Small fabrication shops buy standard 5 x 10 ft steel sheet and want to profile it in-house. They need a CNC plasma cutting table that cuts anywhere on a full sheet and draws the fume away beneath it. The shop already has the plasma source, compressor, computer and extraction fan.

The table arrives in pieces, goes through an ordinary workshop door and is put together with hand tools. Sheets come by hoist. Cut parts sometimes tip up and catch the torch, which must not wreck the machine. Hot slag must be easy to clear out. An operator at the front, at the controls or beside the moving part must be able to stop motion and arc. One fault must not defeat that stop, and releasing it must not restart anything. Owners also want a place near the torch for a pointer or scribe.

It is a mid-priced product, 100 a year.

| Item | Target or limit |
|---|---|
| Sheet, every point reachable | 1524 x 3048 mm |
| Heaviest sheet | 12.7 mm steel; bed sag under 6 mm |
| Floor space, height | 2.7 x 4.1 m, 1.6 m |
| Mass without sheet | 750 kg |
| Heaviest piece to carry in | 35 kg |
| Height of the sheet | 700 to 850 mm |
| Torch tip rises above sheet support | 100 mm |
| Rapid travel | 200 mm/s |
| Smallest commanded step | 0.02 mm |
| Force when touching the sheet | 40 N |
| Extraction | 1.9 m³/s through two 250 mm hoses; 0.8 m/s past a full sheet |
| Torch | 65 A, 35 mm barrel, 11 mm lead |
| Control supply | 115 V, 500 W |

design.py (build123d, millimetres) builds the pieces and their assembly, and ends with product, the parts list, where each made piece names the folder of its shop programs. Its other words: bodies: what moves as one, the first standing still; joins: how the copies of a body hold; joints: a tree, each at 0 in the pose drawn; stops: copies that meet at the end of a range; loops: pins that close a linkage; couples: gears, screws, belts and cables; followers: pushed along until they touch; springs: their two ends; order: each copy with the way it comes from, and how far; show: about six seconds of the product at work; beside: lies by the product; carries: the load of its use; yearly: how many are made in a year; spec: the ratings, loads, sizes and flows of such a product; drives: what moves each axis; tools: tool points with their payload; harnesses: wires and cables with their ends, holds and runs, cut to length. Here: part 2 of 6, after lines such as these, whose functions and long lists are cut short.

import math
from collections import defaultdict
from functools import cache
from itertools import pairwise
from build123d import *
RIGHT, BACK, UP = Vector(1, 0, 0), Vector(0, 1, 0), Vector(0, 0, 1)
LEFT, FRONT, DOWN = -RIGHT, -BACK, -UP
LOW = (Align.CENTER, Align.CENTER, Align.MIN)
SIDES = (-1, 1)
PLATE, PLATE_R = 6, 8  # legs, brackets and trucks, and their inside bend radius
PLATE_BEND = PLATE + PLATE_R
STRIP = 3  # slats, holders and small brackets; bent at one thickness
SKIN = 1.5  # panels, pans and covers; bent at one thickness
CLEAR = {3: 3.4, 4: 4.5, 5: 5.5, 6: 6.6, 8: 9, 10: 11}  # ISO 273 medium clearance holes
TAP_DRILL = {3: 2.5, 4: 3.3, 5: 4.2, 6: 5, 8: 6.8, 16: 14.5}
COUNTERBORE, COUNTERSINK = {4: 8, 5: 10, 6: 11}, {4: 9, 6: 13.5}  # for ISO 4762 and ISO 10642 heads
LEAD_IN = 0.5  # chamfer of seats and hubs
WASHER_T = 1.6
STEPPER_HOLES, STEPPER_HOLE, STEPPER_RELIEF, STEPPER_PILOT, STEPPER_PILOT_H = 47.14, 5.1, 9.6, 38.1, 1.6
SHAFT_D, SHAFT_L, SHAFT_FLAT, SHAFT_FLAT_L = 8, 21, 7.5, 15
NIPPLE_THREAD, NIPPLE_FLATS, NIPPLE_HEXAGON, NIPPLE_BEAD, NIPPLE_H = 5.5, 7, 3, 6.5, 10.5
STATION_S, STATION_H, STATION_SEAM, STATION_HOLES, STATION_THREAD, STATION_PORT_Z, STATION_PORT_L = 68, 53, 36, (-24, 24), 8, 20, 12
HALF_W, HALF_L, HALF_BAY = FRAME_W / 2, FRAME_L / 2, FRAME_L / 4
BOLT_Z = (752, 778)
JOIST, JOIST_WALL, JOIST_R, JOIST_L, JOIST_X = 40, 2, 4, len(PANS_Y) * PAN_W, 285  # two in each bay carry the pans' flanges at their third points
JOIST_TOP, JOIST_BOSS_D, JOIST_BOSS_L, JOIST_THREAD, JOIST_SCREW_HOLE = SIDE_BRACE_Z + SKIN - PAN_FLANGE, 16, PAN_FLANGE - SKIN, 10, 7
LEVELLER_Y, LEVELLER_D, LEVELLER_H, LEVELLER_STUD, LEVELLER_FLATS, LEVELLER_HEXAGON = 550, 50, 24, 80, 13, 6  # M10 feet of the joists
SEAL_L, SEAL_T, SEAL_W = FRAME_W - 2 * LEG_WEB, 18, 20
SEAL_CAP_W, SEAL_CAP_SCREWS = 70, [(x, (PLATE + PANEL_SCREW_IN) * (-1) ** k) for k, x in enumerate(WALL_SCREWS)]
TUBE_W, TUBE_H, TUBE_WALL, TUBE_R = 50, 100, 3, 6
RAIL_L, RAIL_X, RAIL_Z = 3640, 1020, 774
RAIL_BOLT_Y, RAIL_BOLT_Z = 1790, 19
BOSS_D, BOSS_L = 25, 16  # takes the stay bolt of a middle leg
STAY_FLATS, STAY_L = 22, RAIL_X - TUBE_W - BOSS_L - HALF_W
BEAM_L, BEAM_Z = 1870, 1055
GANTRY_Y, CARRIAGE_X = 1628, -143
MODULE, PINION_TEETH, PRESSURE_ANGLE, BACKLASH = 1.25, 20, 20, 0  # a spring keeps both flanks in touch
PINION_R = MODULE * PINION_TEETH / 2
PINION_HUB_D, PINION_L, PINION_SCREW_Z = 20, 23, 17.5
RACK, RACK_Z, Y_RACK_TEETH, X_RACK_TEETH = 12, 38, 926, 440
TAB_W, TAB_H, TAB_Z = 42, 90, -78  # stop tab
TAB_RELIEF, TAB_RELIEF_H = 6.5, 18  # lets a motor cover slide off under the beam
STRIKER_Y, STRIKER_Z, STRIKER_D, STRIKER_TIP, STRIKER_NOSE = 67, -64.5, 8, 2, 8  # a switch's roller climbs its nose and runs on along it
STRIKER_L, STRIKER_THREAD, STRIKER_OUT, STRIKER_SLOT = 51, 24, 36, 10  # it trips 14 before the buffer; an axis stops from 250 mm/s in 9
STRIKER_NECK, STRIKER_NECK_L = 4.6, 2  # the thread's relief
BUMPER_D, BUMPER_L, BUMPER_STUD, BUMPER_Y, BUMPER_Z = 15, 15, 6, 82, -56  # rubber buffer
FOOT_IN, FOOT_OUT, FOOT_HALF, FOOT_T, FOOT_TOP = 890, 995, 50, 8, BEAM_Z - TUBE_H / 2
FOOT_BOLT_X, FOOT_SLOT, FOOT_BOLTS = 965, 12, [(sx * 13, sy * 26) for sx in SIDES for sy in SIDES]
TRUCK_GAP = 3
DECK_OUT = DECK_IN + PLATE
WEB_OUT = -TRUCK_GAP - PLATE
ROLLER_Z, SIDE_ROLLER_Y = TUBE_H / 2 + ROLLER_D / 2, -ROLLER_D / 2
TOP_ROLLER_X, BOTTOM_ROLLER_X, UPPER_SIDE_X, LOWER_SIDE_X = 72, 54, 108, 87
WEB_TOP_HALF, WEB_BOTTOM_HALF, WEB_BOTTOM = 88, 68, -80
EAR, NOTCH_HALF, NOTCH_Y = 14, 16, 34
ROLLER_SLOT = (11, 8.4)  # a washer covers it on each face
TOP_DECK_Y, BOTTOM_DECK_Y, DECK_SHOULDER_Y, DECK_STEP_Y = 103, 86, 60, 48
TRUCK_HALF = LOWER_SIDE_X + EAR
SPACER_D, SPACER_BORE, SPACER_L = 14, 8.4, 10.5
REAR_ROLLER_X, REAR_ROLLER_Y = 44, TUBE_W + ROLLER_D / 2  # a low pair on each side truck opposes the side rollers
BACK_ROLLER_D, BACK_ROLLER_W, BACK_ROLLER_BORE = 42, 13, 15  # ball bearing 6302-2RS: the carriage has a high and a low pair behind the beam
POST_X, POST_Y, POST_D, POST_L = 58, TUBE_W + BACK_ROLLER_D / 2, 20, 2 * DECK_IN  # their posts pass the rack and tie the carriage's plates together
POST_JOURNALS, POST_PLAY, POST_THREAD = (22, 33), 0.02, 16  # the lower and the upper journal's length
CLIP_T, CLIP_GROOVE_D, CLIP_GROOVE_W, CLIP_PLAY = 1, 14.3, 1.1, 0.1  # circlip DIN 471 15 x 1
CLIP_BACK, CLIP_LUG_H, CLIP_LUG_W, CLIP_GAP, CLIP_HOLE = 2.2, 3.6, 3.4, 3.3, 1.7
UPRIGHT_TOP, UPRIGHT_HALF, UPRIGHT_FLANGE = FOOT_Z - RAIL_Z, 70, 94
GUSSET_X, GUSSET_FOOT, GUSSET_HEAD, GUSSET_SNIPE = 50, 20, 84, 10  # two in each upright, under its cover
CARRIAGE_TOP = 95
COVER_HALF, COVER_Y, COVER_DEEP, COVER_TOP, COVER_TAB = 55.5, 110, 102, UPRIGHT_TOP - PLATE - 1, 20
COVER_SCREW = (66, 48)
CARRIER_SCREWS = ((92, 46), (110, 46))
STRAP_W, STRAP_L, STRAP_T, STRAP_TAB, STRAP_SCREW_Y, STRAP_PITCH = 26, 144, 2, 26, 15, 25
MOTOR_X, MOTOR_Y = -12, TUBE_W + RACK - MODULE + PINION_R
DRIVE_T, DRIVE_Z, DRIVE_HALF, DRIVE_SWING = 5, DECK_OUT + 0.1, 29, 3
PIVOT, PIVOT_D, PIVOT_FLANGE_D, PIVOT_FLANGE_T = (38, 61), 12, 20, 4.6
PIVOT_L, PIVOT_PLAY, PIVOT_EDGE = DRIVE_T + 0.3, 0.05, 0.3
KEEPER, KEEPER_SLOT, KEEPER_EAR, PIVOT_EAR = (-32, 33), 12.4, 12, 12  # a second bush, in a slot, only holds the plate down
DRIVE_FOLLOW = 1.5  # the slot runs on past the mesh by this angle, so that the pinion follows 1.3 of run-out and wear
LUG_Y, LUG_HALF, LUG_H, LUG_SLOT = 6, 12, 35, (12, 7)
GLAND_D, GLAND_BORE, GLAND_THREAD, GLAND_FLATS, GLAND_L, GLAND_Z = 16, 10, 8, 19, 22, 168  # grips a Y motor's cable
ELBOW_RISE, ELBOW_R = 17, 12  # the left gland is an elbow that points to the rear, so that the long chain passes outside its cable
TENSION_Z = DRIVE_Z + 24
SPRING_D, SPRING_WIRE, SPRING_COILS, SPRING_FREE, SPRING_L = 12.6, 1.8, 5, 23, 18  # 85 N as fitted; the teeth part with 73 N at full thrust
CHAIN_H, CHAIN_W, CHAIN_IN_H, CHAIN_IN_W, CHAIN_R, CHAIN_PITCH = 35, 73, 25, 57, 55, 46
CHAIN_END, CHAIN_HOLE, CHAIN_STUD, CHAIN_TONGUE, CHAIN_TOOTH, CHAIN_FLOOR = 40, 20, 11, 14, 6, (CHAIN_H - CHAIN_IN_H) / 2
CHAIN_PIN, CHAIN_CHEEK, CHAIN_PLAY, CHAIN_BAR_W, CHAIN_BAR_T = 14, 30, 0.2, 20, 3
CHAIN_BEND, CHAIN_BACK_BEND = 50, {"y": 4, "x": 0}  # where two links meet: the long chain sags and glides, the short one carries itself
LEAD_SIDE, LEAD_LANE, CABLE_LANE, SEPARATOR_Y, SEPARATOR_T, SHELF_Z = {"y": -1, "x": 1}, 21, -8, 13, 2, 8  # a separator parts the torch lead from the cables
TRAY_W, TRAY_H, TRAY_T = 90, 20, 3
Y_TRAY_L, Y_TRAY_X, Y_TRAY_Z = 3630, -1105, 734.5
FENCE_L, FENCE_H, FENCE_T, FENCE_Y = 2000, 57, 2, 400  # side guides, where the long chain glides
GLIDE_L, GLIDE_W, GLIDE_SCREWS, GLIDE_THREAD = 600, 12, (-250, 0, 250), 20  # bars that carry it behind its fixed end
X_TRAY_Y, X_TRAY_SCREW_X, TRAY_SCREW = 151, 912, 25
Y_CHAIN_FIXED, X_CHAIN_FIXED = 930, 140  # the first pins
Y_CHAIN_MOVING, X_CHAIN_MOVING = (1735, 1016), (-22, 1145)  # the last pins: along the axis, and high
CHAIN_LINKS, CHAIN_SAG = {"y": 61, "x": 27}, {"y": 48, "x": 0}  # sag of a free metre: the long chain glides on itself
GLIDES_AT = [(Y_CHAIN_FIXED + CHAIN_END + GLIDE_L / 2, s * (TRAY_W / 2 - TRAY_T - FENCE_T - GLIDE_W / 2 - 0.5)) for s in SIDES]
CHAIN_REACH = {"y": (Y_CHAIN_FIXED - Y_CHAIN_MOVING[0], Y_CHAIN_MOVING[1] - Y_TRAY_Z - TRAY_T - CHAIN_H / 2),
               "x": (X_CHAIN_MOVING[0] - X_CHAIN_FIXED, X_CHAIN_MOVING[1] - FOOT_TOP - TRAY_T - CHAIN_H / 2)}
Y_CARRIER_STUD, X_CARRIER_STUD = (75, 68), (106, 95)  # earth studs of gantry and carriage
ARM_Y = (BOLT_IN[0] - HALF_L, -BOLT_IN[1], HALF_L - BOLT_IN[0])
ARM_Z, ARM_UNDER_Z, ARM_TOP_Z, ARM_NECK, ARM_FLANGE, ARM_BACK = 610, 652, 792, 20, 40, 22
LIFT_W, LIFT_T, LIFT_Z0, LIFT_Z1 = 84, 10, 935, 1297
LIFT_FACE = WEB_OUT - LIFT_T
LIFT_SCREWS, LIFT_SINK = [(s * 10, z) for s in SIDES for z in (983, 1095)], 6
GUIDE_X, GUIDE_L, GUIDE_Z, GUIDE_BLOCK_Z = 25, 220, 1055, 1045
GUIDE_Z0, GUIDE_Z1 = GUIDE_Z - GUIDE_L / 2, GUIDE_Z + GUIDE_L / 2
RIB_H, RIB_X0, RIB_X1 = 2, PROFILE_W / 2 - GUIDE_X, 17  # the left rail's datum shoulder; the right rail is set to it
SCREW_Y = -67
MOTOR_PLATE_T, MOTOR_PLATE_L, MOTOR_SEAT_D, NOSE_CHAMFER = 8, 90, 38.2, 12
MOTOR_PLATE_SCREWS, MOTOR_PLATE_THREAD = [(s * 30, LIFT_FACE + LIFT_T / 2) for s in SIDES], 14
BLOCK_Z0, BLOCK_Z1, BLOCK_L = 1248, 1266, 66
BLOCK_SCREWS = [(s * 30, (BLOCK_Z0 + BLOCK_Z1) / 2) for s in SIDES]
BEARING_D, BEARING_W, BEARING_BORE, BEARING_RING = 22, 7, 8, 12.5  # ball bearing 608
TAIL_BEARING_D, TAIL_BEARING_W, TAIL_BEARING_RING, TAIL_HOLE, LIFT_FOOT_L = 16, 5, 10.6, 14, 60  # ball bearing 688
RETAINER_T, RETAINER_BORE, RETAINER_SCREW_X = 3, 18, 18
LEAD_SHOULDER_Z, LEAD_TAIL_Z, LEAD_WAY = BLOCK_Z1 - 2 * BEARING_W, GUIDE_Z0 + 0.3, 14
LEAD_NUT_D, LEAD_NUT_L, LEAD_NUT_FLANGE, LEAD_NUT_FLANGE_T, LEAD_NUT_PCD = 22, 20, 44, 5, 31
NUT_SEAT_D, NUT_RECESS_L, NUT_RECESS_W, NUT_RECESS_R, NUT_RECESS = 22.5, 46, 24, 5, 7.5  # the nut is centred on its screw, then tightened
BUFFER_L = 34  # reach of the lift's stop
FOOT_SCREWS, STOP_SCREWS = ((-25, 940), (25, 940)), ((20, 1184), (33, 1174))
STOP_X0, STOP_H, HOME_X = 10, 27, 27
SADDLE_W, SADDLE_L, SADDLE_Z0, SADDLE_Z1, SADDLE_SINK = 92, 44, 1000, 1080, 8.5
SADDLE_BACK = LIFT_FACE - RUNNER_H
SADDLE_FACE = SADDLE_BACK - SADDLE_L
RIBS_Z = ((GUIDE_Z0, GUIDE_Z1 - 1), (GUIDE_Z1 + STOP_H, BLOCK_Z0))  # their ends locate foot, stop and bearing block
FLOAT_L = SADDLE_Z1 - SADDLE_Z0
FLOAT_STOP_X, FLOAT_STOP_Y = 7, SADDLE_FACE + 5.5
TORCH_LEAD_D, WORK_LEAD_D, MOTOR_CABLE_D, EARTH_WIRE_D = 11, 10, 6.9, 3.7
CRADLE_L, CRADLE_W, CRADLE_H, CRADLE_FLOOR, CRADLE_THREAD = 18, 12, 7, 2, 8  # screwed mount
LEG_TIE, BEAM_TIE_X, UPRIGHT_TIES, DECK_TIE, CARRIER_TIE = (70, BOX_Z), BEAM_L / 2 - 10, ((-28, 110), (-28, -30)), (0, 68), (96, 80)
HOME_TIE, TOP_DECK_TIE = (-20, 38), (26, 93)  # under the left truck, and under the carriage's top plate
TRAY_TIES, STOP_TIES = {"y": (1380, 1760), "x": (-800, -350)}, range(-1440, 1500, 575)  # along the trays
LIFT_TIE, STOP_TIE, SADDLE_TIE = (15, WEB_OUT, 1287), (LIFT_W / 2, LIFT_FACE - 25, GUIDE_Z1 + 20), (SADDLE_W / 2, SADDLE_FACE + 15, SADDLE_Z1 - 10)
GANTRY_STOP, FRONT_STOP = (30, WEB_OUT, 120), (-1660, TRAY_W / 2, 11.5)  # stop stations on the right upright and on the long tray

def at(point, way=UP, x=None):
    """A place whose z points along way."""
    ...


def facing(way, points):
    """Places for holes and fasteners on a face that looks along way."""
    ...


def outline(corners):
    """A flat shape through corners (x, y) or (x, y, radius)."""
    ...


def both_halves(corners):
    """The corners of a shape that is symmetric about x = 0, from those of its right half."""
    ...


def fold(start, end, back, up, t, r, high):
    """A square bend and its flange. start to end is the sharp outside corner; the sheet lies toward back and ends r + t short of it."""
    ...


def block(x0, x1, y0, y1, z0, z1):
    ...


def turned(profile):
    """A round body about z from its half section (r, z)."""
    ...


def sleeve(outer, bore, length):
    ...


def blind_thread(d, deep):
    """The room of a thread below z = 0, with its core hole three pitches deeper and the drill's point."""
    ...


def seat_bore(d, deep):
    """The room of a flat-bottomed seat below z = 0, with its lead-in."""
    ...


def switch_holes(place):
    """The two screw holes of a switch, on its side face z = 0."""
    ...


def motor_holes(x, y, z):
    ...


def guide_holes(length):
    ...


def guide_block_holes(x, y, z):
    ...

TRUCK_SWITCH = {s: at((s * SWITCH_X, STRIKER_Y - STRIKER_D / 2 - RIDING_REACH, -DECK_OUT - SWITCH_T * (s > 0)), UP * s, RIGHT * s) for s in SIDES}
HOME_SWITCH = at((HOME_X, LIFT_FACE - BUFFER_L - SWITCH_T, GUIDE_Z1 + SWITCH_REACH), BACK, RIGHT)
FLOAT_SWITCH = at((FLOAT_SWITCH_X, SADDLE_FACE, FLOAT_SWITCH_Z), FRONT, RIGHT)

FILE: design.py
def make_floor_joist():
    """A tube along y, its ends cut back under the cross braces, with a hole for the stud of each foot."""
    with BuildPart() as tube:
        with BuildSketch(Plane.XZ):
            RectangleRounded(JOIST, JOIST, JOIST_R)
            RectangleRounded(JOIST - 2 * JOIST_WALL, JOIST - 2 * JOIST_WALL, JOIST_R - JOIST_WALL, mode=Mode.SUBTRACT)
        extrude(amount=JOIST_L / 2, both=True)
        for s in SIDES:
            split(bisect_by=Plane((0, s * JOIST_L / 2, JOIST / 2), z_dir=(0, -s, 1)))
        with Locations(*facing(DOWN, [(0, s * LEVELLER_Y, -JOIST / 2) for s in SIDES])):
            Hole(CLEAR[10] / 2, JOIST_WALL)
    return tube.part


def make_joist_boss():  # reaches up between a pan's flanges and takes its screw
    with BuildPart() as boss:
        Cylinder(JOIST_BOSS_D / 2, JOIST_BOSS_L, align=LOW)
        with Locations((0, 0, JOIST_BOSS_L)):
            add(blind_thread(5, JOIST_THREAD), mode=Mode.SUBTRACT)
    return boss.part


def make_levelling_foot():
    hub, top = LEVELLER_H - LEVELLER_HEXAGON, LEVELLER_H + LEVELLER_STUD
    with BuildPart() as foot:
        add(turned([(0, 0), (LEVELLER_D / 2, 0), (LEVELLER_D / 2, 4, 1.5), (10, 10), (8, hub), (10 / 2, hub), (10 / 2, top - 1), (10 / 2 - 1, top), (0, top)]))
        with BuildSketch(Plane.XY.offset(hub)):
            RegularPolygon(LEVELLER_FLATS / 2, 6, major_radius=False)
        extrude(amount=LEVELLER_HEXAGON)
    return foot.part


def make_seal_cap():  # keeps the dross off the floor's seal
    with BuildPart() as strip:
        with BuildSketch():
            RectangleRounded(SEAL_L - 2, SEAL_CAP_W, 3)
            with Locations(*SEAL_CAP_SCREWS):
                Circle(CLEAR[5] / 2, mode=Mode.SUBTRACT)
        extrude(amount=SKIN)
    return strip.part


def make_floor_seal():  # foam strip at its free size; the two middle braces squeeze it by a third
    with BuildPart() as strip:
        Box(SEAL_L, SEAL_T, SEAL_W)
    return strip.part


# ---------------------------------------------------------------- rails, beam and racks


def guide_tube(length):
    with BuildPart() as tube:
        with BuildSketch(Plane.YZ), Locations((TUBE_W / 2, 0)):
            RectangleRounded(TUBE_W, TUBE_H, TUBE_R)
            RectangleRounded(TUBE_W - 2 * TUBE_WALL, TUBE_H - 2 * TUBE_WALL, TUBE_R - TUBE_WALL, mode=Mode.SUBTRACT)
        extrude(amount=length / 2, both=True)
    return tube.part


def make_rail():
    with BuildPart() as rail:
        add(guide_tube(RAIL_L))
        with Locations(*facing(FRONT, [(s * RAIL_BOLT_Y, 0, k * RAIL_BOLT_Z) for s in SIDES for k in SIDES])):
            Hole(CLEAR[8] / 2, TUBE_WALL)
    return rail.part


def make_beam():
    with BuildPart() as beam:
        add(guide_tube(BEAM_L))
        with Locations(*facing(DOWN, [(s * BEAM_TIE_X, TUBE_W / 2, -TUBE_H / 2) for s in SIDES])):
            Hole(4 / 2, TUBE_WALL)
    return beam.part


def make_rail_boss():
    return sleeve(BOSS_D, 8, BOSS_L)


def make_rail_stay():
    """Clamped between a middle leg and a boss of the rail, so that its bolt is not bent."""
    with BuildPart() as stay:
        with BuildSketch():
            RegularPolygon(STAY_FLATS / 2, 6, major_radius=False)
        extrude(amount=STAY_L)
        Hole(CLEAR[8] / 2)
    return stay.part


def make_stop_tab():
    with BuildPart() as tab:
        with BuildSketch():
            add(outline([(TAB_RELIEF, 0, 3), (TAB_W, 0, 3), (TAB_W, TAB_H / 2, 3), (TAB_W / 3, TAB_H, 3), (0, TAB_H),
                         (0, TAB_RELIEF_H + TAB_RELIEF), (TAB_RELIEF, TAB_RELIEF_H, 3)]))
            with Locations((STRIKER_Y - TUBE_W, STRIKER_Z - TAB_Z)):  # sets how far the lever is pressed
                SlotOverall(STRIKER_SLOT, CLEAR[6], mode=Mode.SUBTRACT)
        extrude(amount=PLATE)
        with Locations((BUMPER_Y - TUBE_W, BUMPER_Z - TAB_Z)):
            Hole(4 / 2)
    return tab.part


def make_striker():
    """Its M6 tail stands in a stop tab between two nuts, which set where the switch trips and so square the gantry."""
    r, neck, relief = STRIKER_D / 2, STRIKER_NECK / 2, STRIKER_THREAD - STRIKER_NECK_L
    return turned([(0, 0), (6 / 2 - LEAD_IN, 0), (6 / 2, LEAD_IN), (6 / 2, relief), (neck, relief), (neck, STRIKER_THREAD), (r, STRIKER_THREAD),
                   (r, STRIKER_L - STRIKER_NOSE), (STRIKER_TIP / 2, STRIKER_L), (0, STRIKER_L)])


def make_buffer():
    return turned([(0, 0), (BUMPER_D / 2, 0), (BUMPER_D / 2, BUMPER_L - WASHER_T, 1), (0, BUMPER_L - WASHER_T)])


def make_buffer_stud():  # bonded to the rubber
    return turned([(0, -BUMPER_STUD), (4 / 2, -BUMPER_STUD), (4 / 2, 0), (BUMPER_D / 2, 0), (BUMPER_D / 2, WASHER_T), (0, WASHER_T)])


def make_beam_foot():
    """About the lower front corner of the beam's end, with an arm for the chain tray."""
    inner, outer, arm = FOOT_IN - BEAM_L / 2, FOOT_OUT - BEAM_L / 2, X_TRAY_Y + TRAY_W / 2
    with BuildPart() as foot:
        with BuildSketch():
            add(outline([(inner, -PLATE, 3), (0, -PLATE, 6), (0, -FOOT_HALF, 8), (outer, -FOOT_HALF, 8), (outer, FOOT_HALF, 8), (0, FOOT_HALF + 20, 8), (0, arm, 5), (inner, arm, 5)]))
            with Locations(*[(FOOT_BOLT_X - BEAM_L / 2 + x, y) for x, y in FOOT_BOLTS]):  # slots set the gauge
                SlotOverall(FOOT_SLOT, CLEAR[8], mode=Mode.SUBTRACT)
            with Locations(*[(X_TRAY_SCREW_X - BEAM_L / 2, X_TRAY_Y + s * TRAY_SCREW) for s in SIDES], (BEAM_TIE_X - BEAM_L / 2, TUBE_W / 2)):
                Circle(CLEAR[4] / 2, mode=Mode.SUBTRACT)
        extrude(amount=FOOT_T)
    return foot.part


def rack(teeth):
    """A 20 degree rack along x with its back on y = 0 and a gap at x = 0."""
    pitch, slope = math.pi * MODULE, math.tan(math.radians(PRESSURE_ANGLE))
    tip, root, floor = pitch / 4 - MODULE * slope, pitch / 4 + 1.25 * MODULE * slope, RACK - 2.25 * MODULE
    end = teeth * pitch / 2
    flanks = [(end - (k + 0.5) * pitch + dx, y) for k in range(teeth) for dx, y in ((root, floor), (tip, RACK), (-tip, RACK), (-root, floor))]
    with BuildPart() as bar:
        with BuildSketch():
            Polygon((-end, 0), (end, 0), (end, floor), *flanks, (-end, floor), align=None)
        extrude(amount=RACK)
    return bar.part


def make_y_rack():
    return rack(Y_RACK_TEETH)


def make_x_rack():
    return rack(X_RACK_TEETH)


# ---------------------------------------------------------------- trucks and drives


def truck_web(top):
    """The upright plate of a truck, with the corners of its upper right part."""
    with BuildPart() as web:
        with BuildSketch(Plane.XZ.offset(TRUCK_GAP)):
            add(outline(both_halves([(WEB_BOTTOM_HALF, WEB_BOTTOM, 6), (WEB_BOTTOM_HALF, -TUBE_H / 2), (WEB_TOP_HALF, TUBE_H / 2), *top])))
            with Locations(*[(s * TOP_ROLLER_X, ROLLER_Z) for s in SIDES]):
                Circle(CLEAR[8] / 2, mode=Mode.SUBTRACT)
            with Locations(*[(s * BOTTOM_ROLLER_X, -ROLLER_Z) for s in SIDES]):  # slots take out the play
                SlotOverall(*ROLLER_SLOT, rotation=90, mode=Mode.SUBTRACT)
        extrude(amount=PLATE)
        with Locations(at((MOTOR_X, WEB_OUT, TENSION_Z), FRONT)):  # the drive's tension screw
            CounterSinkHole(CLEAR[6] / 2, COUNTERSINK[6] / 2, counter_sink_angle=90)
    return web.part


def make_upright():
    with BuildPart() as upright:
        add(truck_web([(WEB_TOP_HALF, ROLLER_Z + EAR), (UPRIGHT_HALF, UPRIGHT_TOP - 2 * PLATE_BEND), (UPRIGHT_HALF, UPRIGHT_TOP - PLATE_BEND)]))
        add(fold((-UPRIGHT_HALF, WEB_OUT, UPRIGHT_TOP), (UPRIGHT_HALF, WEB_OUT, UPRIGHT_TOP), DOWN, BACK, PLATE, PLATE_R, UPRIGHT_FLANGE))
        with Locations(*[(y, RAIL_X - FOOT_BOLT_X + x, UPRIGHT_TOP) for x, y in FOOT_BOLTS]):
            Hole(CLEAR[8] / 2, PLATE)
        with Locations(at((MOTOR_X, WEB_OUT, GLAND_Z), FRONT)):
            Hole(GLAND_D / 2, PLATE)
        with Locations(*facing(FRONT, [(x, WEB_OUT, z) for x, z in UPRIGHT_TIES])):
            Hole(4 / 2, PLATE)
        with Locations(at(GANTRY_STOP, FRONT)), Locations(*[(0, y) for y in STATION_HOLES]):  # for the stop station; one piece serves both sides
            Hole(CLEAR[4] / 2, PLATE)
    return upright.part


def make_gusset():
    """Joins an upright's web and flange to its truck's top plate, from the corner between web and plate."""
    top = UPRIGHT_TOP - PLATE - DECK_OUT
    with BuildPart() as gusset:
        with BuildSketch():
            add(outline([(0, PLATE), (PLATE, 0), (GUSSET_FOOT, 0), (GUSSET_HEAD, top - GUSSET_FOOT, 10), (GUSSET_HEAD, top), (GUSSET_SNIPE, top), (0, top - GUSSET_SNIPE)]))
        extrude(amount=PLATE)
    return gusset.part


def make_cable_gland():
    r, grip = GLAND_D / 2, MOTOR_CABLE_D / 2
    with BuildPart() as gland:
        add(turned([(0, -GLAND_THREAD), (r, -GLAND_THREAD), (r, GLAND_L, 4), (0, GLAND_L)]))
        for z, high in ((0, 5), (9, 8)):  # body and cap nut
            with BuildSketch(Plane.XY.offset(z)):
                RegularPolygon(GLAND_FLATS / 2, 6, major_radius=False)
            extrude(amount=high)
        with Locations(at((0, 0, -GLAND_THREAD), DOWN)):
            CounterBoreHole(grip, GLAND_BORE / 2, GLAND_L)
    return gland.part


ELBOW_CAP = at((ELBOW_R + GLAND_THREAD, 0, ELBOW_RISE), RIGHT)


def make_elbow_gland():  # its jam nut sets the way that it points
    with BuildPart() as gland:
        with BuildLine(Plane.XZ):
            stem = Line((0, -GLAND_THREAD), (0, ELBOW_RISE - ELBOW_R))
            RadiusArc(stem @ 1, (ELBOW_R, ELBOW_RISE), ELBOW_R)
        with BuildSketch(Plane.XY.offset(-GLAND_THREAD)):
            Circle(GLAND_D / 2)
            Circle(GLAND_BORE / 2, mode=Mode.SUBTRACT)
        sweep()
        with BuildSketch():
            RegularPolygon(GLAND_FLATS / 2, 6, major_radius=False)
            Circle(GLAND_BORE / 2, mode=Mode.SUBTRACT)
        extrude(amount=ELBOW_RISE - ELBOW_R)
        with Locations(ELBOW_CAP):
            add(make_cable_gland())
    return gland.part


def make_carriage_plate():
    with BuildPart() as plate:
        add(truck_web([(WEB_TOP_HALF, ROLLER_Z + EAR, 10), (LIFT_W / 2, ROLLER_Z + EAR, 6), (LIFT_W / 2 - 10, CARRIAGE_TOP, 6)]))
        with Locations(*facing(FRONT, [(x, WEB_OUT, z - BEAM_Z) for x, z in LIFT_SCREWS])):
            Hole(6 / 2)
    return plate.part


def truck_deck(roller_x, side_x, rear):
    """A plate across the tube, with notches for two rollers and ears for two side rollers."""
    ear_y, ear_x = SIDE_ROLLER_Y - EAR, roller_x + NOTCH_HALF + 1
    with BuildPart() as deck:
        with BuildSketch():
            add(outline(both_halves([(roller_x - NOTCH_HALF, -TRUCK_GAP), (roller_x - NOTCH_HALF, NOTCH_Y, 3), (ear_x, NOTCH_Y, 3), (ear_x, ear_y, 3), (side_x + EAR, ear_y, 4), *rear])))
            with Locations(*[(s * side_x, SIDE_ROLLER_Y) for s in SIDES]):
                SlotOverall(*ROLLER_SLOT, rotation=90, mode=Mode.SUBTRACT)
        extrude(amount=PLATE)
    return deck.part


def make_truck_top_plate():
    with BuildPart() as plate:
        add(truck_deck(TOP_ROLLER_X, UPPER_SIDE_X, [(UPPER_SIDE_X + EAR, DECK_SHOULDER_Y, 8), (COVER_HALF, TOP_DECK_Y, 8)]))
        with Locations((MOTOR_X, MOTOR_Y + 1)):  # the pinion passes and swings here
            Hole(PINION_R + 3.5)
        with Locations(PIVOT, KEEPER):
            Hole(6 / 2)
        with Locations(*both_halves([COVER_SCREW]), *CARRIER_SCREWS):
            Hole(5 / 2)
        with Locations(*both_halves([(POST_X, POST_Y)])):
            Hole(CLEAR[8] / 2)
        with Locations(TOP_DECK_TIE):
            Hole(4 / 2)
    return plate.part


def make_truck_bottom_plate():
    step = TRUCK_HALF - BUMPER_L  # the buffers strike here
    with BuildPart() as plate:
        add(truck_deck(BOTTOM_ROLLER_X, LOWER_SIDE_X, [(TRUCK_HALF, DECK_STEP_Y, 4), (step, DECK_STEP_Y + BUMPER_L, 4), (step, BOTTOM_DECK_Y, 1)]))
        with Locations(*both_halves([(POST_X, POST_Y), (REAR_ROLLER_X, REAR_ROLLER_Y)])):
            Hole(CLEAR[8] / 2)
        with Locations(DECK_TIE, HOME_TIE):
            Hole(4 / 2)
        with Locations(*[(p.X, p.Y) for s in SIDES for p in switch_holes(TRUCK_SWITCH[s])]):
            Hole(3 / 2)
        with Locations((LOWER_SIDE_X, STRAP_SCREW_Y)):
            Hole(5 / 2)
    return plate.part


def make_roller(d, width, bore):
    """A sealed ball bearing; its seals lie below the faces of the rings."""
    inner, outer = bore / 2, d / 2
    side = [(inner, LEAD_IN), (inner + LEAD_IN, 0), (inner + 3, 0), (inner + 3, 0.5), (outer - 2.5, 0.5), (outer - 2.5, 0), (outer - 0.3, 0), (outer, 0.3)]
    return turned([*side, *[(r, width - z) for r, z in reversed(side)]])


def make_roller_spacer():
    bore, outer = SPACER_BORE / 2, SPACER_D / 2
    return turned([(bore, 0), (outer - LEAD_IN, 0), (outer, LEAD_IN), (outer, SPACER_L - LEAD_IN), (outer - LEAD_IN, SPACER_L), (bore, SPACER_L)])


def make_roller_post():
    """Each end has a journal, a circlip's groove and an M8 thread for the screw through the carriage's plate."""
    journal, floor = (BACK_ROLLER_BORE - POST_PLAY) / 2, CLIP_GROOVE_D / 2

    def end(length):
        groove = length - BACK_ROLLER_W - CLIP_PLAY
        return [(0, 0), (journal - LEAD_IN, 0), (journal, LEAD_IN), (journal, groove - CLIP_GROOVE_W), (floor, groove - CLIP_GROOVE_W), (floor, groove), (journal, groove),
                (journal, length), (POST_D / 2, length)]

    lower, upper = map(end, POST_JOURNALS)
    with BuildPart() as post:
        add(turned([*lower, *[(r, POST_L - z) for r, z in reversed(upper)]]))
        with Locations(at((0, 0, 0), DOWN), at((0, 0, POST_L))):
            add(blind_thread(8, POST_THREAD), mode=Mode.SUBTRACT)
    return post.part


def make_circlip():
    """Seated on its groove's floor; the ring thins toward its lugs."""
    inner, across = CLIP_GROOVE_D / 2, (CLIP_GAP + CLIP_LUG_W) / 2
    with BuildPart() as ring:
        with BuildSketch():
            with Locations((0, 0.2 * CLIP_BACK)):
                Circle(inner + 0.8 * CLIP_BACK)
            with Locations(*[(s * across, -inner) for s in SIDES]):
                Rectangle(CLIP_LUG_W, 2 * CLIP_LUG_H)
            Circle(inner + CLIP_LUG_H, mode=Mode.INTERSECT)
            Circle(inner, mode=Mode.SUBTRACT)
            Rectangle(CLIP_GAP, CLIP_GROOVE_D, align=(Align.CENTER, Align.MAX), mode=Mode.SUBTRACT)
            with Locations(*[(s * across, -inner - CLIP_LUG_H / 3) for s in SIDES]):  # for the pliers
                Circle(CLIP_HOLE / 2, mode=Mode.SUBTRACT)
        extrude(amount=CLIP_T)
    return ring.part


def make_drive_plate():
    x0, x1, y0, y1, root = KEEPER[0] - KEEPER_EAR, MOTOR_X + DRIVE_HALF, MOTOR_Y - DRIVE_HALF, MOTOR_Y + DRIVE_HALF, LUG_Y + 2 * DRIVE_T
    px, py = PIVOT
    engaged, parted = ((Vector(KEEPER) - Vector(PIVOT)).rotate(Axis.Z, angle) + Vector(PIVOT) for angle in (-DRIVE_FOLLOW, DRIVE_SWING))
    swing = parted - engaged
    with BuildPart() as plate:
        with BuildSketch():
            add(outline([(MOTOR_X - LUG_HALF, root), (MOTOR_X + LUG_HALF, root), (MOTOR_X + LUG_HALF, y0 - 10, 5), (px + PIVOT_EAR, py - 11, 10), (px + PIVOT_EAR, py + 11, 10),
                         (x1 + 2, y1, 4), (x0, y1, 4), (x0, root + 1, 6), (MOTOR_X - LUG_HALF, root + 1)]))
            with Locations(engaged + swing / 2):
                SlotOverall(swing.length + PIVOT_D, KEEPER_SLOT, rotation=math.degrees(math.atan2(swing.Y, swing.X)), mode=Mode.SUBTRACT)
        extrude(amount=DRIVE_T)
        with Locations((MOTOR_X, MOTOR_Y)):  # NEMA 23 mount
            Hole(STEPPER_PILOT / 2 + 0.1)
        with Locations(*motor_holes(MOTOR_X, MOTOR_Y, 0)):
            Hole(5 / 2)
        with Locations((*PIVOT, DRIVE_T)):  # the chamfer clears the root of the bush's flange
            CounterSinkHole(PIVOT_D / 2, PIVOT_D / 2 + LEAD_IN, counter_sink_angle=90)
        add(fold((MOTOR_X - LUG_HALF, LUG_Y, 0), (MOTOR_X + LUG_HALF, LUG_Y, 0), BACK, UP, DRIVE_T, DRIVE_T, LUG_H))
        with BuildSketch(Plane.XZ.offset(-LUG_Y)), Locations((MOTOR_X + 1, TENSION_Z - DRIVE_Z)):
            SlotOverall(*LUG_SLOT)
        extrude(amount=-DRIVE_T, mode=Mode.SUBTRACT)
    return plate.part


def make_pivot_bush():
    """Screwed down on the truck; the drive plate swings on its pin, under its flange."""
    bore, pin, flange, top, edge = CLEAR[6] / 2, (PIVOT_D - PIVOT_PLAY) / 2, PIVOT_FLANGE_D / 2, PIVOT_L + PIVOT_FLANGE_T, PIVOT_EDGE
    return turned([(bore, 0), (pin - edge, 0), (pin, edge), (pin, PIVOT_L, 0.4), (flange - edge, PIVOT_L), (flange, PIVOT_L + edge), (flange, top - edge), (flange - edge, top), (bore, top)])


def make_drive_spring():
    return sleeve(SPRING_D, SPRING_D - 2 * SPRING_WIRE, SPRING_L)


def make_pinion():
    """Involute teeth, one of them toward -y, and a hub with two set screws: on the shaft's flat toward +y, and across it."""
    pressure = math.radians(PRESSURE_ANGLE)
    base, tip, root = PINION_R * math.cos(pressure), PINION_R + MODULE, PINION_R - 1.25 * MODULE

    def flank(radius, middle, side):
        roll = math.acos(min(base / radius, 1))
        half = (math.pi * MODULE / 2 - BACKLASH) / (2 * PINION_R) + math.tan(pressure) - pressure - math.tan(roll) + roll
        return radius * math.cos(middle + side * half), radius * math.sin(middle + side * half)

    step, radii = 2 * math.pi / PINION_TEETH, [base + (tip - base) * k / 4 for k in range(5)]
    with BuildPart() as pinion:
        with BuildSketch():
            with BuildLine():
                for middle in [k * step for k in range(PINION_TEETH)]:
                    for s in SIDES:
                        Line(flank(root, middle, s), flank(base, middle, s))
                        Spline(*[flank(r, middle, s) for r in radii])
                    ThreePointArc(flank(tip, middle, -1), flank(tip, middle, 0), flank(tip, middle, 1))
                    ThreePointArc(flank(root, middle, 1), flank(root, middle + step / 2, 0), flank(root, middle + step, -1))
            make_face()
        extrude(amount=RACK)
        Cylinder(PINION_HUB_D / 2, PINION_L, align=LOW)
        Hole(SHAFT_D / 2)
        chamfer([edge for edge in pinion.edges() if edge.is_closed and edge.arc_center.Z != RACK], LEAD_IN)
        with Locations(*[at(way * PINION_HUB_D / 2 + UP * PINION_SCREW_Z, way) for way in (BACK, RIGHT)]):
            Hole(4 / 2, PINION_HUB_D / 2)
    return pinion.part


def make_motor_cover():
    """Three sides round a Y motor, on two tabs; z = 0 is the truck's top plate."""
    bend, top, (screw_x, screw_y) = 2 * SKIN, COVER_TOP - DECK_OUT, COVER_SCREW
    with BuildPart() as cover:
        add(block(bend - COVER_HALF, COVER_HALF - bend, COVER_Y - SKIN, COVER_Y, bend, top))
        for s in SIDES:
            add(fold((s * COVER_HALF, COVER_Y, bend), (s * COVER_HALF, COVER_Y, top), LEFT * s, FRONT, SKIN, SKIN, COVER_DEEP))
            x = s * (COVER_HALF - SKIN)
            add(fold((x, screw_y - COVER_TAB / 2, 0), (x, screw_y + COVER_TAB / 2, 0), UP, RIGHT * s, SKIN, SKIN, COVER_TAB))
        with Locations(*[(s * screw_x, screw_y) for s in SIDES]):
            Hole(CLEAR[5] / 2)
    return cover.part


def make_slotted_strap():
    """Hangs under the carriage, for a pointer or scribe."""
    with BuildPart() as strap:
        with BuildSketch(Plane.XZ):
            add(outline(both_halves([(STRAP_W / 2, -STRAP_L, 1), (STRAP_W / 2, -2 * STRAP_T)])))
            with Locations(*[(4, 12 - STRAP_L + k * STRAP_PITCH) for k in range(5)]):
                SlotOverall(15, 7, rotation=90, mode=Mode.SUBTRACT)
        extrude(amount=-STRAP_T)
        add(fold((-STRAP_W / 2, 0, 0), (STRAP_W / 2, 0, 0), DOWN, BACK, STRAP_T, STRAP_T, STRAP_TAB))
        with Locations((0, STRAP_SCREW_Y)):
            Hole(CLEAR[5] / 2)
    return strap.part


# ---------------------------------------------------------------- drag chains


def chain_way(loop, end, sag):
    """The line of a chain's pins (x, z) by the distance from its moving end: the sagging upper run, the bend about x = loop, the lower run on z = 0."""
    back, rise = loop - end[0], end[1] - CHAIN_R
    span = math.sqrt(back ** 2 + rise ** 2 - CHAIN_R ** 2)
    lean = math.atan2(rise, back) - math.atan2(CHAIN_R, span)

    def point(distance):
        turn = lean + (distance - span) / CHAIN_R
        if distance < span:
            dip = sag * (span / 1000) ** 2 * math.sin(math.pi * distance / span) ** 1.5
            return end[0] + distance * math.cos(lean), end[1] - distance * math.sin(lean) - dip
        if turn < math.pi:
            return loop + CHAIN_R * math.sin(turn), CHAIN_R * (1 + math.cos(turn))
        return loop - CHAIN_R * (turn - math.pi), 0

    return point

@cache
def chain_pins(axis, travel=0):
    """A chain's pins (x, z) from its fixed end at the origin, once the moving end has gone so far toward the bend."""
    end = CHAIN_REACH[axis][0] + travel, CHAIN_REACH[axis][1]
    loop, pins = (CHAIN_LINKS[axis] * CHAIN_PITCH + end[0]) / 2, []
    while not pins or abs(pins[-1][0]) > 1e-4:
        way, distance, pins = chain_way(loop, end, CHAIN_SAG[axis]), 0, [end]
        for _ in range(CHAIN_LINKS[axis]):
            while abs(short := CHAIN_PITCH - math.dist(way(distance), pins[-1])) > 1e-7:
                distance += short
            pins.append(way(distance))
        loop -= pins[-1][0] / 2
    return pins[::-1]


def link_leans(axis, travel=0):
    """The angle of each link to the tray."""
    return [math.degrees(math.atan2(a[0] - b[0], b[1] - a[1])) + 90 for a, b in pairwise(chain_pins(axis, travel))]


def link_bends(axis, travel=0):
    """The angle of each link to the one before it."""
    return [b - a for a, b in pairwise([0, *link_leans(axis, travel)])]


def chain_plates(length, back_bend, pin=True, eye=True):
    """Two side plates from x = 0 to length, for a chain that bends toward +z: an inner cheek with a pin at the start, an outer cheek with an eye at the end."""
    edge, thick = CHAIN_H / 2, (CHAIN_W - CHAIN_IN_W) / 2
    cheek, inside, outside = (thick - CHAIN_PLAY) / 2, Plane.XZ.offset(CHAIN_IN_W / 2), Plane.XZ.offset(CHAIN_W / 2)
    stop, back_stop = (edge * math.tan(math.radians(angle / 2)) for angle in (CHAIN_BEND, back_bend))
    with BuildPart() as plates:
        with BuildSketch(inside):
            Polygon((back_stop * pin, -edge), (length - back_stop * eye, -edge), (length - stop * eye, edge), (stop * pin, edge), align=None)
            with Locations(*[(x, 0) for x, jointed in ((0, pin), (length, eye)) if jointed]):
                Circle(CHAIN_CHEEK / 2 + CHAIN_PLAY, mode=Mode.SUBTRACT)
        extrude(amount=thick)
        for jointed, face, x, inward, grow in ((pin, inside, 0, 1, cheek), (eye, outside, length, -1, -cheek)):
            if jointed:
                with BuildSketch(face), Locations((x, 0)):
                    Circle(CHAIN_CHEEK / 2)
                    Polygon(*[(0, 0), (inward * back_stop, -edge), (inward * length / 2, -edge), (inward * length / 2, edge), (inward * stop, edge)][::inward], align=None)
                extrude(amount=grow)
        if pin:
            with BuildSketch(inside):
                Circle(CHAIN_PIN / 2)
            extrude(amount=thick - 1)
        if eye:
            with BuildSketch(outside), Locations((length, 0)):
                Circle((CHAIN_PIN + CHAIN_PLAY) / 2)
            extrude(amount=-cheek, mode=Mode.SUBTRACT)
        mirror(about=Plane.XZ)
    return plates.part


def make_chain_link(axis):
    with BuildPart() as link:
        add(chain_plates(CHAIN_PITCH, CHAIN_BACK_BEND[axis]))
        with Locations(*[(CHAIN_PITCH / 2, 0, s * (CHAIN_IN_H + CHAIN_BAR_T) / 2) for s in SIDES]):  # cross bars, which snap out, so that leads are laid in with their plugs on
            Box(CHAIN_BAR_W, CHAIN_IN_W - 2 * CHAIN_PLAY, CHAIN_BAR_T)
            Box(CHAIN_BAR_W - 6, CHAIN_IN_W, CHAIN_BAR_T)
        with Locations((CHAIN_PITCH / 2, LEAD_SIDE[axis] * SEPARATOR_Y)):
            Box(CHAIN_BAR_W - 6, SEPARATOR_T, CHAIN_IN_H)
        with Locations(*[(CHAIN_PITCH / 2, LEAD_SIDE[axis] * (CHAIN_IN_W / 2 + SEPARATOR_Y) / 2, s * SHELF_Z) for s in SIDES]):  # shelves keep the torch lead from cutting the bend
            Box(CHAIN_BAR_W - 6, CHAIN_IN_W / 2 - SEPARATOR_Y, SEPARATOR_T)
    return link.part


def chain_bracket(pin, eye):
    """Two side plates on a floor, from x = 0 to CHAIN_END, and a comb for the ties at the free end."""
    with BuildPart() as bracket:
        add(chain_plates(CHAIN_END, 0, pin, eye))
        with Locations((CHAIN_END / 2, 0, -CHAIN_H / 2)):
            Box(CHAIN_END - 10, CHAIN_IN_W - 2 * CHAIN_PLAY, CHAIN_FLOOR, align=LOW)
            Box(CHAIN_BAR_W - 6, CHAIN_IN_W, CHAIN_FLOOR, align=LOW)
        with Locations(*[(CHAIN_END * pin, s * lane, -(CHAIN_IN_H + CHAIN_BAR_T) / 2) for s in SIDES for lane in (LEAD_LANE, CABLE_LANE)]):
            Box(2 * CHAIN_TONGUE, CHAIN_TOOTH, CHAIN_BAR_T)
    return bracket.part


def make_chain_fixed_bracket():
    with BuildPart() as bracket:
        add(chain_bracket(pin=False, eye=True))
        with Locations(*[(CHAIN_END / 2, s * CHAIN_HOLE) for s in SIDES]):
            Hole(6 / 2)
    return bracket.part


def make_chain_moving_bracket():
    floor = -CHAIN_H / 2
    with BuildPart() as bracket:
        add(chain_bracket(pin=True, eye=False))
        with Locations(*facing(DOWN, [(CHAIN_END / 2, s * CHAIN_HOLE, floor) for s in SIDES])):
            Cylinder(6 / 2, CHAIN_STUD, align=LOW)
    return bracket.part


def tray(axis, length, supports, chain_end):
    """A channel along x on z = 0, countersunk over its supports, drilled for the chain's fixed end and tapped for the ties' cradles."""
    with BuildPart() as channel:
        with BuildSketch(Plane.YZ):
            add(outline(both_halves([(TRAY_W / 2, 0), (TRAY_W / 2, TRAY_H), (TRAY_W / 2 - TRAY_T, TRAY_H), (TRAY_W / 2 - TRAY_T, TRAY_T)])))
        extrude(amount=length / 2, both=True)
        with Locations(*[(x, s * TRAY_SCREW, TRAY_T) for x in supports for s in SIDES]):
            CounterSinkHole(CLEAR[4] / 2, COUNTERSINK[4] / 2, counter_sink_angle=90)
        with Locations(*[(chain_end, s * CHAIN_HOLE) for s in SIDES]):
            Hole(CLEAR[6] / 2)
        with Locations(*[(x, lane) for x in TRAY_TIES[axis] for lane in (LEAD_LANE, CABLE_LANE)]):
            Hole(4 / 2)
    return channel.part


def make_y_tray():
    x, y, z = FRONT_STOP
    with BuildPart() as channel:
        add(tray("y", Y_TRAY_L, ARM_Y, Y_CHAIN_FIXED + CHAIN_END / 2))
        with Locations(*GLIDES_AT), Locations(*[(u, 0) for u in GLIDE_SCREWS]):
            Hole(CLEAR[6] / 2)
        with Locations(*facing(BACK, [(x + u, y, z) for u in STATION_HOLES])):  # for the stop station and its cable
            Hole(CLEAR[4] / 2, TRAY_T)
        with Locations(*facing(BACK, [(u, y, z) for u in STOP_TIES])):
            Hole(4 / 2, TRAY_T)
    return channel.part


def make_chain_guide():
    with BuildPart() as strip:
        with BuildSketch():
            add(outline(both_halves([(FENCE_L / 2, 0), (FENCE_L / 2, TRAY_H - TRAY_T, 5), (FENCE_L / 2 - 2 * FENCE_H, FENCE_H, 20)])))
            with Locations(*[(y - FENCE_Y, FRONT_STOP[2] - TRAY_T) for y in STOP_TIES if abs(y - FENCE_Y) < FENCE_L / 2]):  # clear of the cradles' screws
                Circle(CLEAR[6] / 2, mode=Mode.SUBTRACT)
        extrude(amount=FENCE_T)
    return strip.part


def make_glide_bar():  # as high as the chain's lower run
    with BuildPart() as bar:
        Box(GLIDE_L, GLIDE_W, CHAIN_H, align=LOW)
        with Locations(*facing(DOWN, [(x, 0) for x in GLIDE_SCREWS])):
            add(blind_thread(6, GLIDE_THREAD), mode=Mode.SUBTRACT)
    return bar.part


def make_x_tray():
    return tray("x", BEAM_L, (-X_TRAY_SCREW_X, X_TRAY_SCREW_X), X_CHAIN_FIXED - CHAIN_END / 2)


def make_tray_arm():
    """Reaches from a leg's bolts on x = 0, under the rail and its truck, up to the tray."""
    bend, middle = 2 * STRIP, Y_TRAY_X + HALF_W
    outer, inner = middle - TRAY_W / 2, middle + TRAY_W / 2
    with BuildPart() as arm:
        with BuildSketch(Plane.XZ.offset(-ARM_BACK)):
            add(outline([(-bend, ARM_Z), (-bend, ARM_TOP_Z), (-ARM_NECK, ARM_TOP_Z, 4), (-ARM_NECK, ARM_UNDER_Z, 8), (inner, ARM_UNDER_Z, 8),
                         (inner, Y_TRAY_Z - bend), (outer, Y_TRAY_Z - bend), (outer, ARM_UNDER_Z, 20), (middle, ARM_Z, 20)]))
        extrude(amount=STRIP)
        add(fold((0, ARM_BACK, ARM_Z), (0, ARM_BACK, ARM_TOP_Z), LEFT, FRONT, STRIP, STRIP, ARM_FLANGE))
        add(fold((outer, ARM_BACK, Y_TRAY_Z), (inner, ARM_BACK, Y_TRAY_Z), DOWN, FRONT, STRIP, STRIP, ARM_FLANGE))
        with Locations(*facing(RIGHT, [(0, 0, z) for z in BOLT_Z])):
            Hole(CLEAR[8] / 2, STRIP)
        with Locations(*[(middle + s * TRAY_SCREW, 0, Y_TRAY_Z) for s in SIDES]):
            Hole(CLEAR[4] / 2, STRIP)
    return arm.part


def chain_carrier(foot, riser_y, rise, x0, x1, end):
    """A Z of strip: its foot on z = 0, a riser from x0 to x1, and a shelf at the height rise over the chain's moving end."""
    bend = 2 * STRIP
    with BuildPart() as carrier:
        with BuildSketch():
            add(outline([*foot, (x1, riser_y - bend), (x0, riser_y - bend)]))
        extrude(amount=STRIP)
        add(fold((x0, riser_y, 0), (x1, riser_y, 0), FRONT, UP, STRIP, STRIP, rise - STRIP))
        add(fold((x0, riser_y - STRIP, rise + STRIP), (x1, riser_y - STRIP, rise + STRIP), DOWN, BACK, STRIP, STRIP, end[1] + CHAIN_W / 2 - riser_y + STRIP))
        with Locations(*[(end[0], end[1] + s * CHAIN_HOLE, rise) for s in SIDES]):
            Hole(CLEAR[6] / 2, STRIP)
    return carrier.part


def make_y_chain_carrier():
    """About the middle of the left foot's bolts; x runs to the rear and y outward."""
    end_y, end_z = Y_CHAIN_MOVING
    end = (end_y + CHAIN_END / 2 - GANTRY_Y, -Y_TRAY_X - FOOT_BOLT_X)
    riser_y, x1 = end[1] - CHAIN_W / 2 - 6, end[0] + CHAIN_END / 2
    with BuildPart() as carrier:
        add(chain_carrier([(20, riser_y - 25, 10), (-FOOT_HALF, 24, 10), (-FOOT_HALF, -24, 6), (FOOT_HALF, -24, 10), (x1, riser_y - 25, 10)],
                          riser_y, end_z + CHAIN_H / 2 - FOOT_TOP, 20, x1, end))
        with Locations(*[(y, x) for x, y in FOOT_BOLTS]):
            Hole(CLEAR[8] / 2)
        with Locations(Y_CARRIER_STUD):
            Hole(4 / 2)
    return carrier.part


def make_x_chain_carrier():
    end_x, end_z = X_CHAIN_MOVING
    x1 = end_x - CARRIAGE_X
    x0 = x1 - CHAIN_END
    with BuildPart() as carrier:
        add(chain_carrier([(x0, NOTCH_Y + 2, 3), (x1, NOTCH_Y + 2, 3)], X_TRAY_Y - CHAIN_W / 2 - 4, end_z + CHAIN_H / 2 - BEAM_Z - DECK_OUT, x0, x1, ((x0 + x1) / 2, X_TRAY_Y)))
        with Locations(*CARRIER_SCREWS):
            Hole(CLEAR[5] / 2)
        with Locations(X_CARRIER_STUD, CARRIER_TIE):
            Hole(4 / 2)
    return carrier.part


# ---------------------------------------------------------------- torch lift
# Each piece stands on z = 0, under the height that its place in the lift gives it.


def make_lift_base():
    with BuildPart() as base:
        add(block(-LIFT_W / 2, LIFT_W / 2, LIFT_FACE, WEB_OUT, 0, LIFT_Z1 - LIFT_Z0))
        for z0, z1 in RIBS_Z:
            add(block(RIB_X0, RIB_X1, LIFT_FACE - RIB_H, LIFT_FACE, z0 - LIFT_Z0, z1 - LIFT_Z0))
        with Locations(*facing(FRONT, [(x, LIFT_FACE - RIB_H, z - LIFT_Z0) for x, z in LIFT_SCREWS])):
            CounterBoreHole(CLEAR[6] / 2, COUNTERBORE[6] / 2, LIFT_SINK)
        with Locations(*facing(FRONT, [(s * GUIDE_X, LIFT_FACE, GUIDE_Z + z - LIFT_Z0) for s in SIDES for z in guide_holes(GUIDE_L)])):  # rail bed 15
            Hole(4 / 2)
        with Locations(*facing(FRONT, [(x, LIFT_FACE, z - LIFT_Z0) for x, z in (*FOOT_SCREWS, *STOP_SCREWS, *BLOCK_SCREWS)])):
            Hole(CLEAR[4] / 2)
        with Locations((0, 0, LIFT_Z1 - LIFT_Z0)), Locations(*MOTOR_PLATE_SCREWS):
            add(blind_thread(4, MOTOR_PLATE_THREAD), mode=Mode.SUBTRACT)
        with Locations(Pos(0, 0, -LIFT_Z0) * at(LIFT_TIE, BACK)):
            Hole(4 / 2)
    return base.part


def lift_shelf(back, reach, high):
    """A plate as wide as the lift that stands out from y = back, with its front corners cut off."""
    with BuildPart() as shelf:
        add(block(-LIFT_W / 2, LIFT_W / 2, back - reach, back, 0, high))
        chamfer(shelf.edges().filter_by(Axis.Z).group_by(Axis.Y)[0], NOSE_CHAMFER)
    return shelf.part


def make_motor_plate():
    with BuildPart() as plate:
        add(lift_shelf(WEB_OUT, MOTOR_PLATE_L, MOTOR_PLATE_T))
        with Locations((0, SCREW_Y, MOTOR_PLATE_T)):  # NEMA 23 mount
            add(seat_bore(MOTOR_SEAT_D, MOTOR_PLATE_T), mode=Mode.SUBTRACT)
        with Locations(*motor_holes(0, SCREW_Y, 0)):
            Hole(5 / 2)
        with Locations(*MOTOR_PLATE_SCREWS):
            Hole(CLEAR[4] / 2)
    return plate.part


def make_bearing_block():
    high = BLOCK_Z1 - BLOCK_Z0
    with BuildPart() as housing:
        add(lift_shelf(LIFT_FACE, BLOCK_L, high))
        with Locations((0, SCREW_Y, high)):  # housing seat for two 608
            Hole(RETAINER_BORE / 2)
            add(seat_bore(BEARING_D, 2 * BEARING_W), mode=Mode.SUBTRACT)
        with Locations(*[(s * RETAINER_SCREW_X, SCREW_Y, high) for s in SIDES]):
            add(blind_thread(3, 8), mode=Mode.SUBTRACT)
        with Locations(*facing(BACK, [(x, LIFT_FACE, z - BLOCK_Z0) for x, z in BLOCK_SCREWS])):
            add(blind_thread(4, 12), mode=Mode.SUBTRACT)
    return housing.part


def make_bearing_retainer():
    with BuildPart() as plate:
        with BuildSketch():
            RectangleRounded(2 * RETAINER_SCREW_X + 12, BEARING_D + 8, 5)
            Circle(RETAINER_BORE / 2, mode=Mode.SUBTRACT)
            with GridLocations(2 * RETAINER_SCREW_X, 0, 2, 1):
                Circle(CLEAR[3] / 2, mode=Mode.SUBTRACT)
        extrude(amount=RETAINER_T)
    return plate.part


def make_lift_foot():
    """Ends the saddle's way down, and carries the screw's floating bearing."""
    high = GUIDE_Z0 - LIFT_Z0
    with BuildPart() as foot:
        add(lift_shelf(LIFT_FACE, LIFT_FOOT_L, high))
        with Locations((0, SCREW_Y, high)):  # housing seat 688
            Hole(TAIL_HOLE / 2)
            add(seat_bore(TAIL_BEARING_D, TAIL_BEARING_W), mode=Mode.SUBTRACT)
        with Locations(*facing(BACK, [(x, LIFT_FACE, z - LIFT_Z0) for x, z in FOOT_SCREWS])):
            add(blind_thread(4, 12), mode=Mode.SUBTRACT)
    return foot.part


def make_lift_stop():
    with BuildPart() as stop:
        add(block(STOP_X0, LIFT_W / 2, LIFT_FACE - BUFFER_L, LIFT_FACE, 0, STOP_H))
        with Locations(*facing(BACK, [(x, LIFT_FACE, z - GUIDE_Z1) for x, z in STOP_SCREWS])):
            add(blind_thread(4, 12), mode=Mode.SUBTRACT)
        with Locations(*facing(FRONT, [(p.X, LIFT_FACE - BUFFER_L, p.Z - GUIDE_Z1) for p in switch_holes(HOME_SWITCH)])):
            add(blind_thread(3, 8), mode=Mode.SUBTRACT)
        with Locations(Pos(0, 0, -GUIDE_Z1) * at(STOP_TIE, RIGHT)):
            add(blind_thread(4, CRADLE_THREAD), mode=Mode.SUBTRACT)
    return stop.part


def make_lift_saddle():
    with BuildPart() as saddle:
        add(block(-SADDLE_W / 2, SADDLE_W / 2, SADDLE_FACE, SADDLE_BACK, 0, FLOAT_L))
        with BuildSketch(), Locations((0, SCREW_Y)):  # the nut's flange and screws lie sunk, clear of the foot
            RectangleRounded(NUT_RECESS_L, NUT_RECESS_W, NUT_RECESS_R)
        extrude(amount=NUT_RECESS, mode=Mode.SUBTRACT)
        with Locations(at((0, SCREW_Y, NUT_RECESS), DOWN)):
            CounterBoreHole(LEAD_WAY / 2, NUT_SEAT_D / 2, LEAD_NUT_L + 0.5)
        with Locations(*facing(DOWN, [(s * LEAD_NUT_PCD / 2, SCREW_Y, NUT_RECESS) for s in SIDES])):
            add(blind_thread(4, 9), mode=Mode.SUBTRACT)
        with Locations(at((-SADDLE_W / 2, SCREW_Y, GUIDE_BLOCK_Z - SADDLE_Z0), LEFT)):  # grease way to the screw, just over the nut
            CounterBoreHole(TAP_DRILL[6] / 2, 6 / 2, NIPPLE_THREAD + 2, SADDLE_W / 2)
        with Locations(*facing(FRONT, [p for s in SIDES for p in guide_block_holes(s * GUIDE_X, SADDLE_FACE, GUIDE_BLOCK_Z - SADDLE_Z0)])):  # square block 15 table
            CounterBoreHole(CLEAR[4] / 2, COUNTERBORE[4] / 2, SADDLE_SINK)
        with Locations(*facing(FRONT, [(0, SADDLE_FACE, FLOAT_L / 2 + z) for z in guide_holes(FLOAT_L)])):  # rail bed 15
            add(blind_thread(4, 7.5), mode=Mode.SUBTRACT)
        with Locations(*facing(FRONT, [(p.X, SADDLE_FACE, p.Z - SADDLE_Z0) for p in switch_holes(FLOAT_SWITCH)]),
                       *[at((s * FLOAT_STOP_X, FLOAT_STOP_Y, z), way) for s in SIDES for z, way in ((0, DOWN), (FLOAT_L, UP))]):
            add(blind_thread(3, 8), mode=Mode.SUBTRACT)
        with Locations(Pos(0, 0, -SADDLE_Z0) * at(SADDLE_TIE, RIGHT)):
            add(blind_thread(4, CRADLE_THREAD), mode=Mode.SUBTRACT)
    return saddle.part


def make_float_stop():
    with BuildPart() as plate:
        with BuildSketch():
            add(outline(both_halves([(FLOAT_STOP_X + 5, -28, 2), (FLOAT_STOP_X + 5, 5, 2)])))
            with GridLocations(2 * FLOAT_STOP_X, 0, 2, 1):
                Circle(CLEAR[3] / 2, mode=Mode.SUBTRACT)
        extrude(amount=RETAINER_T)
    return plate.part
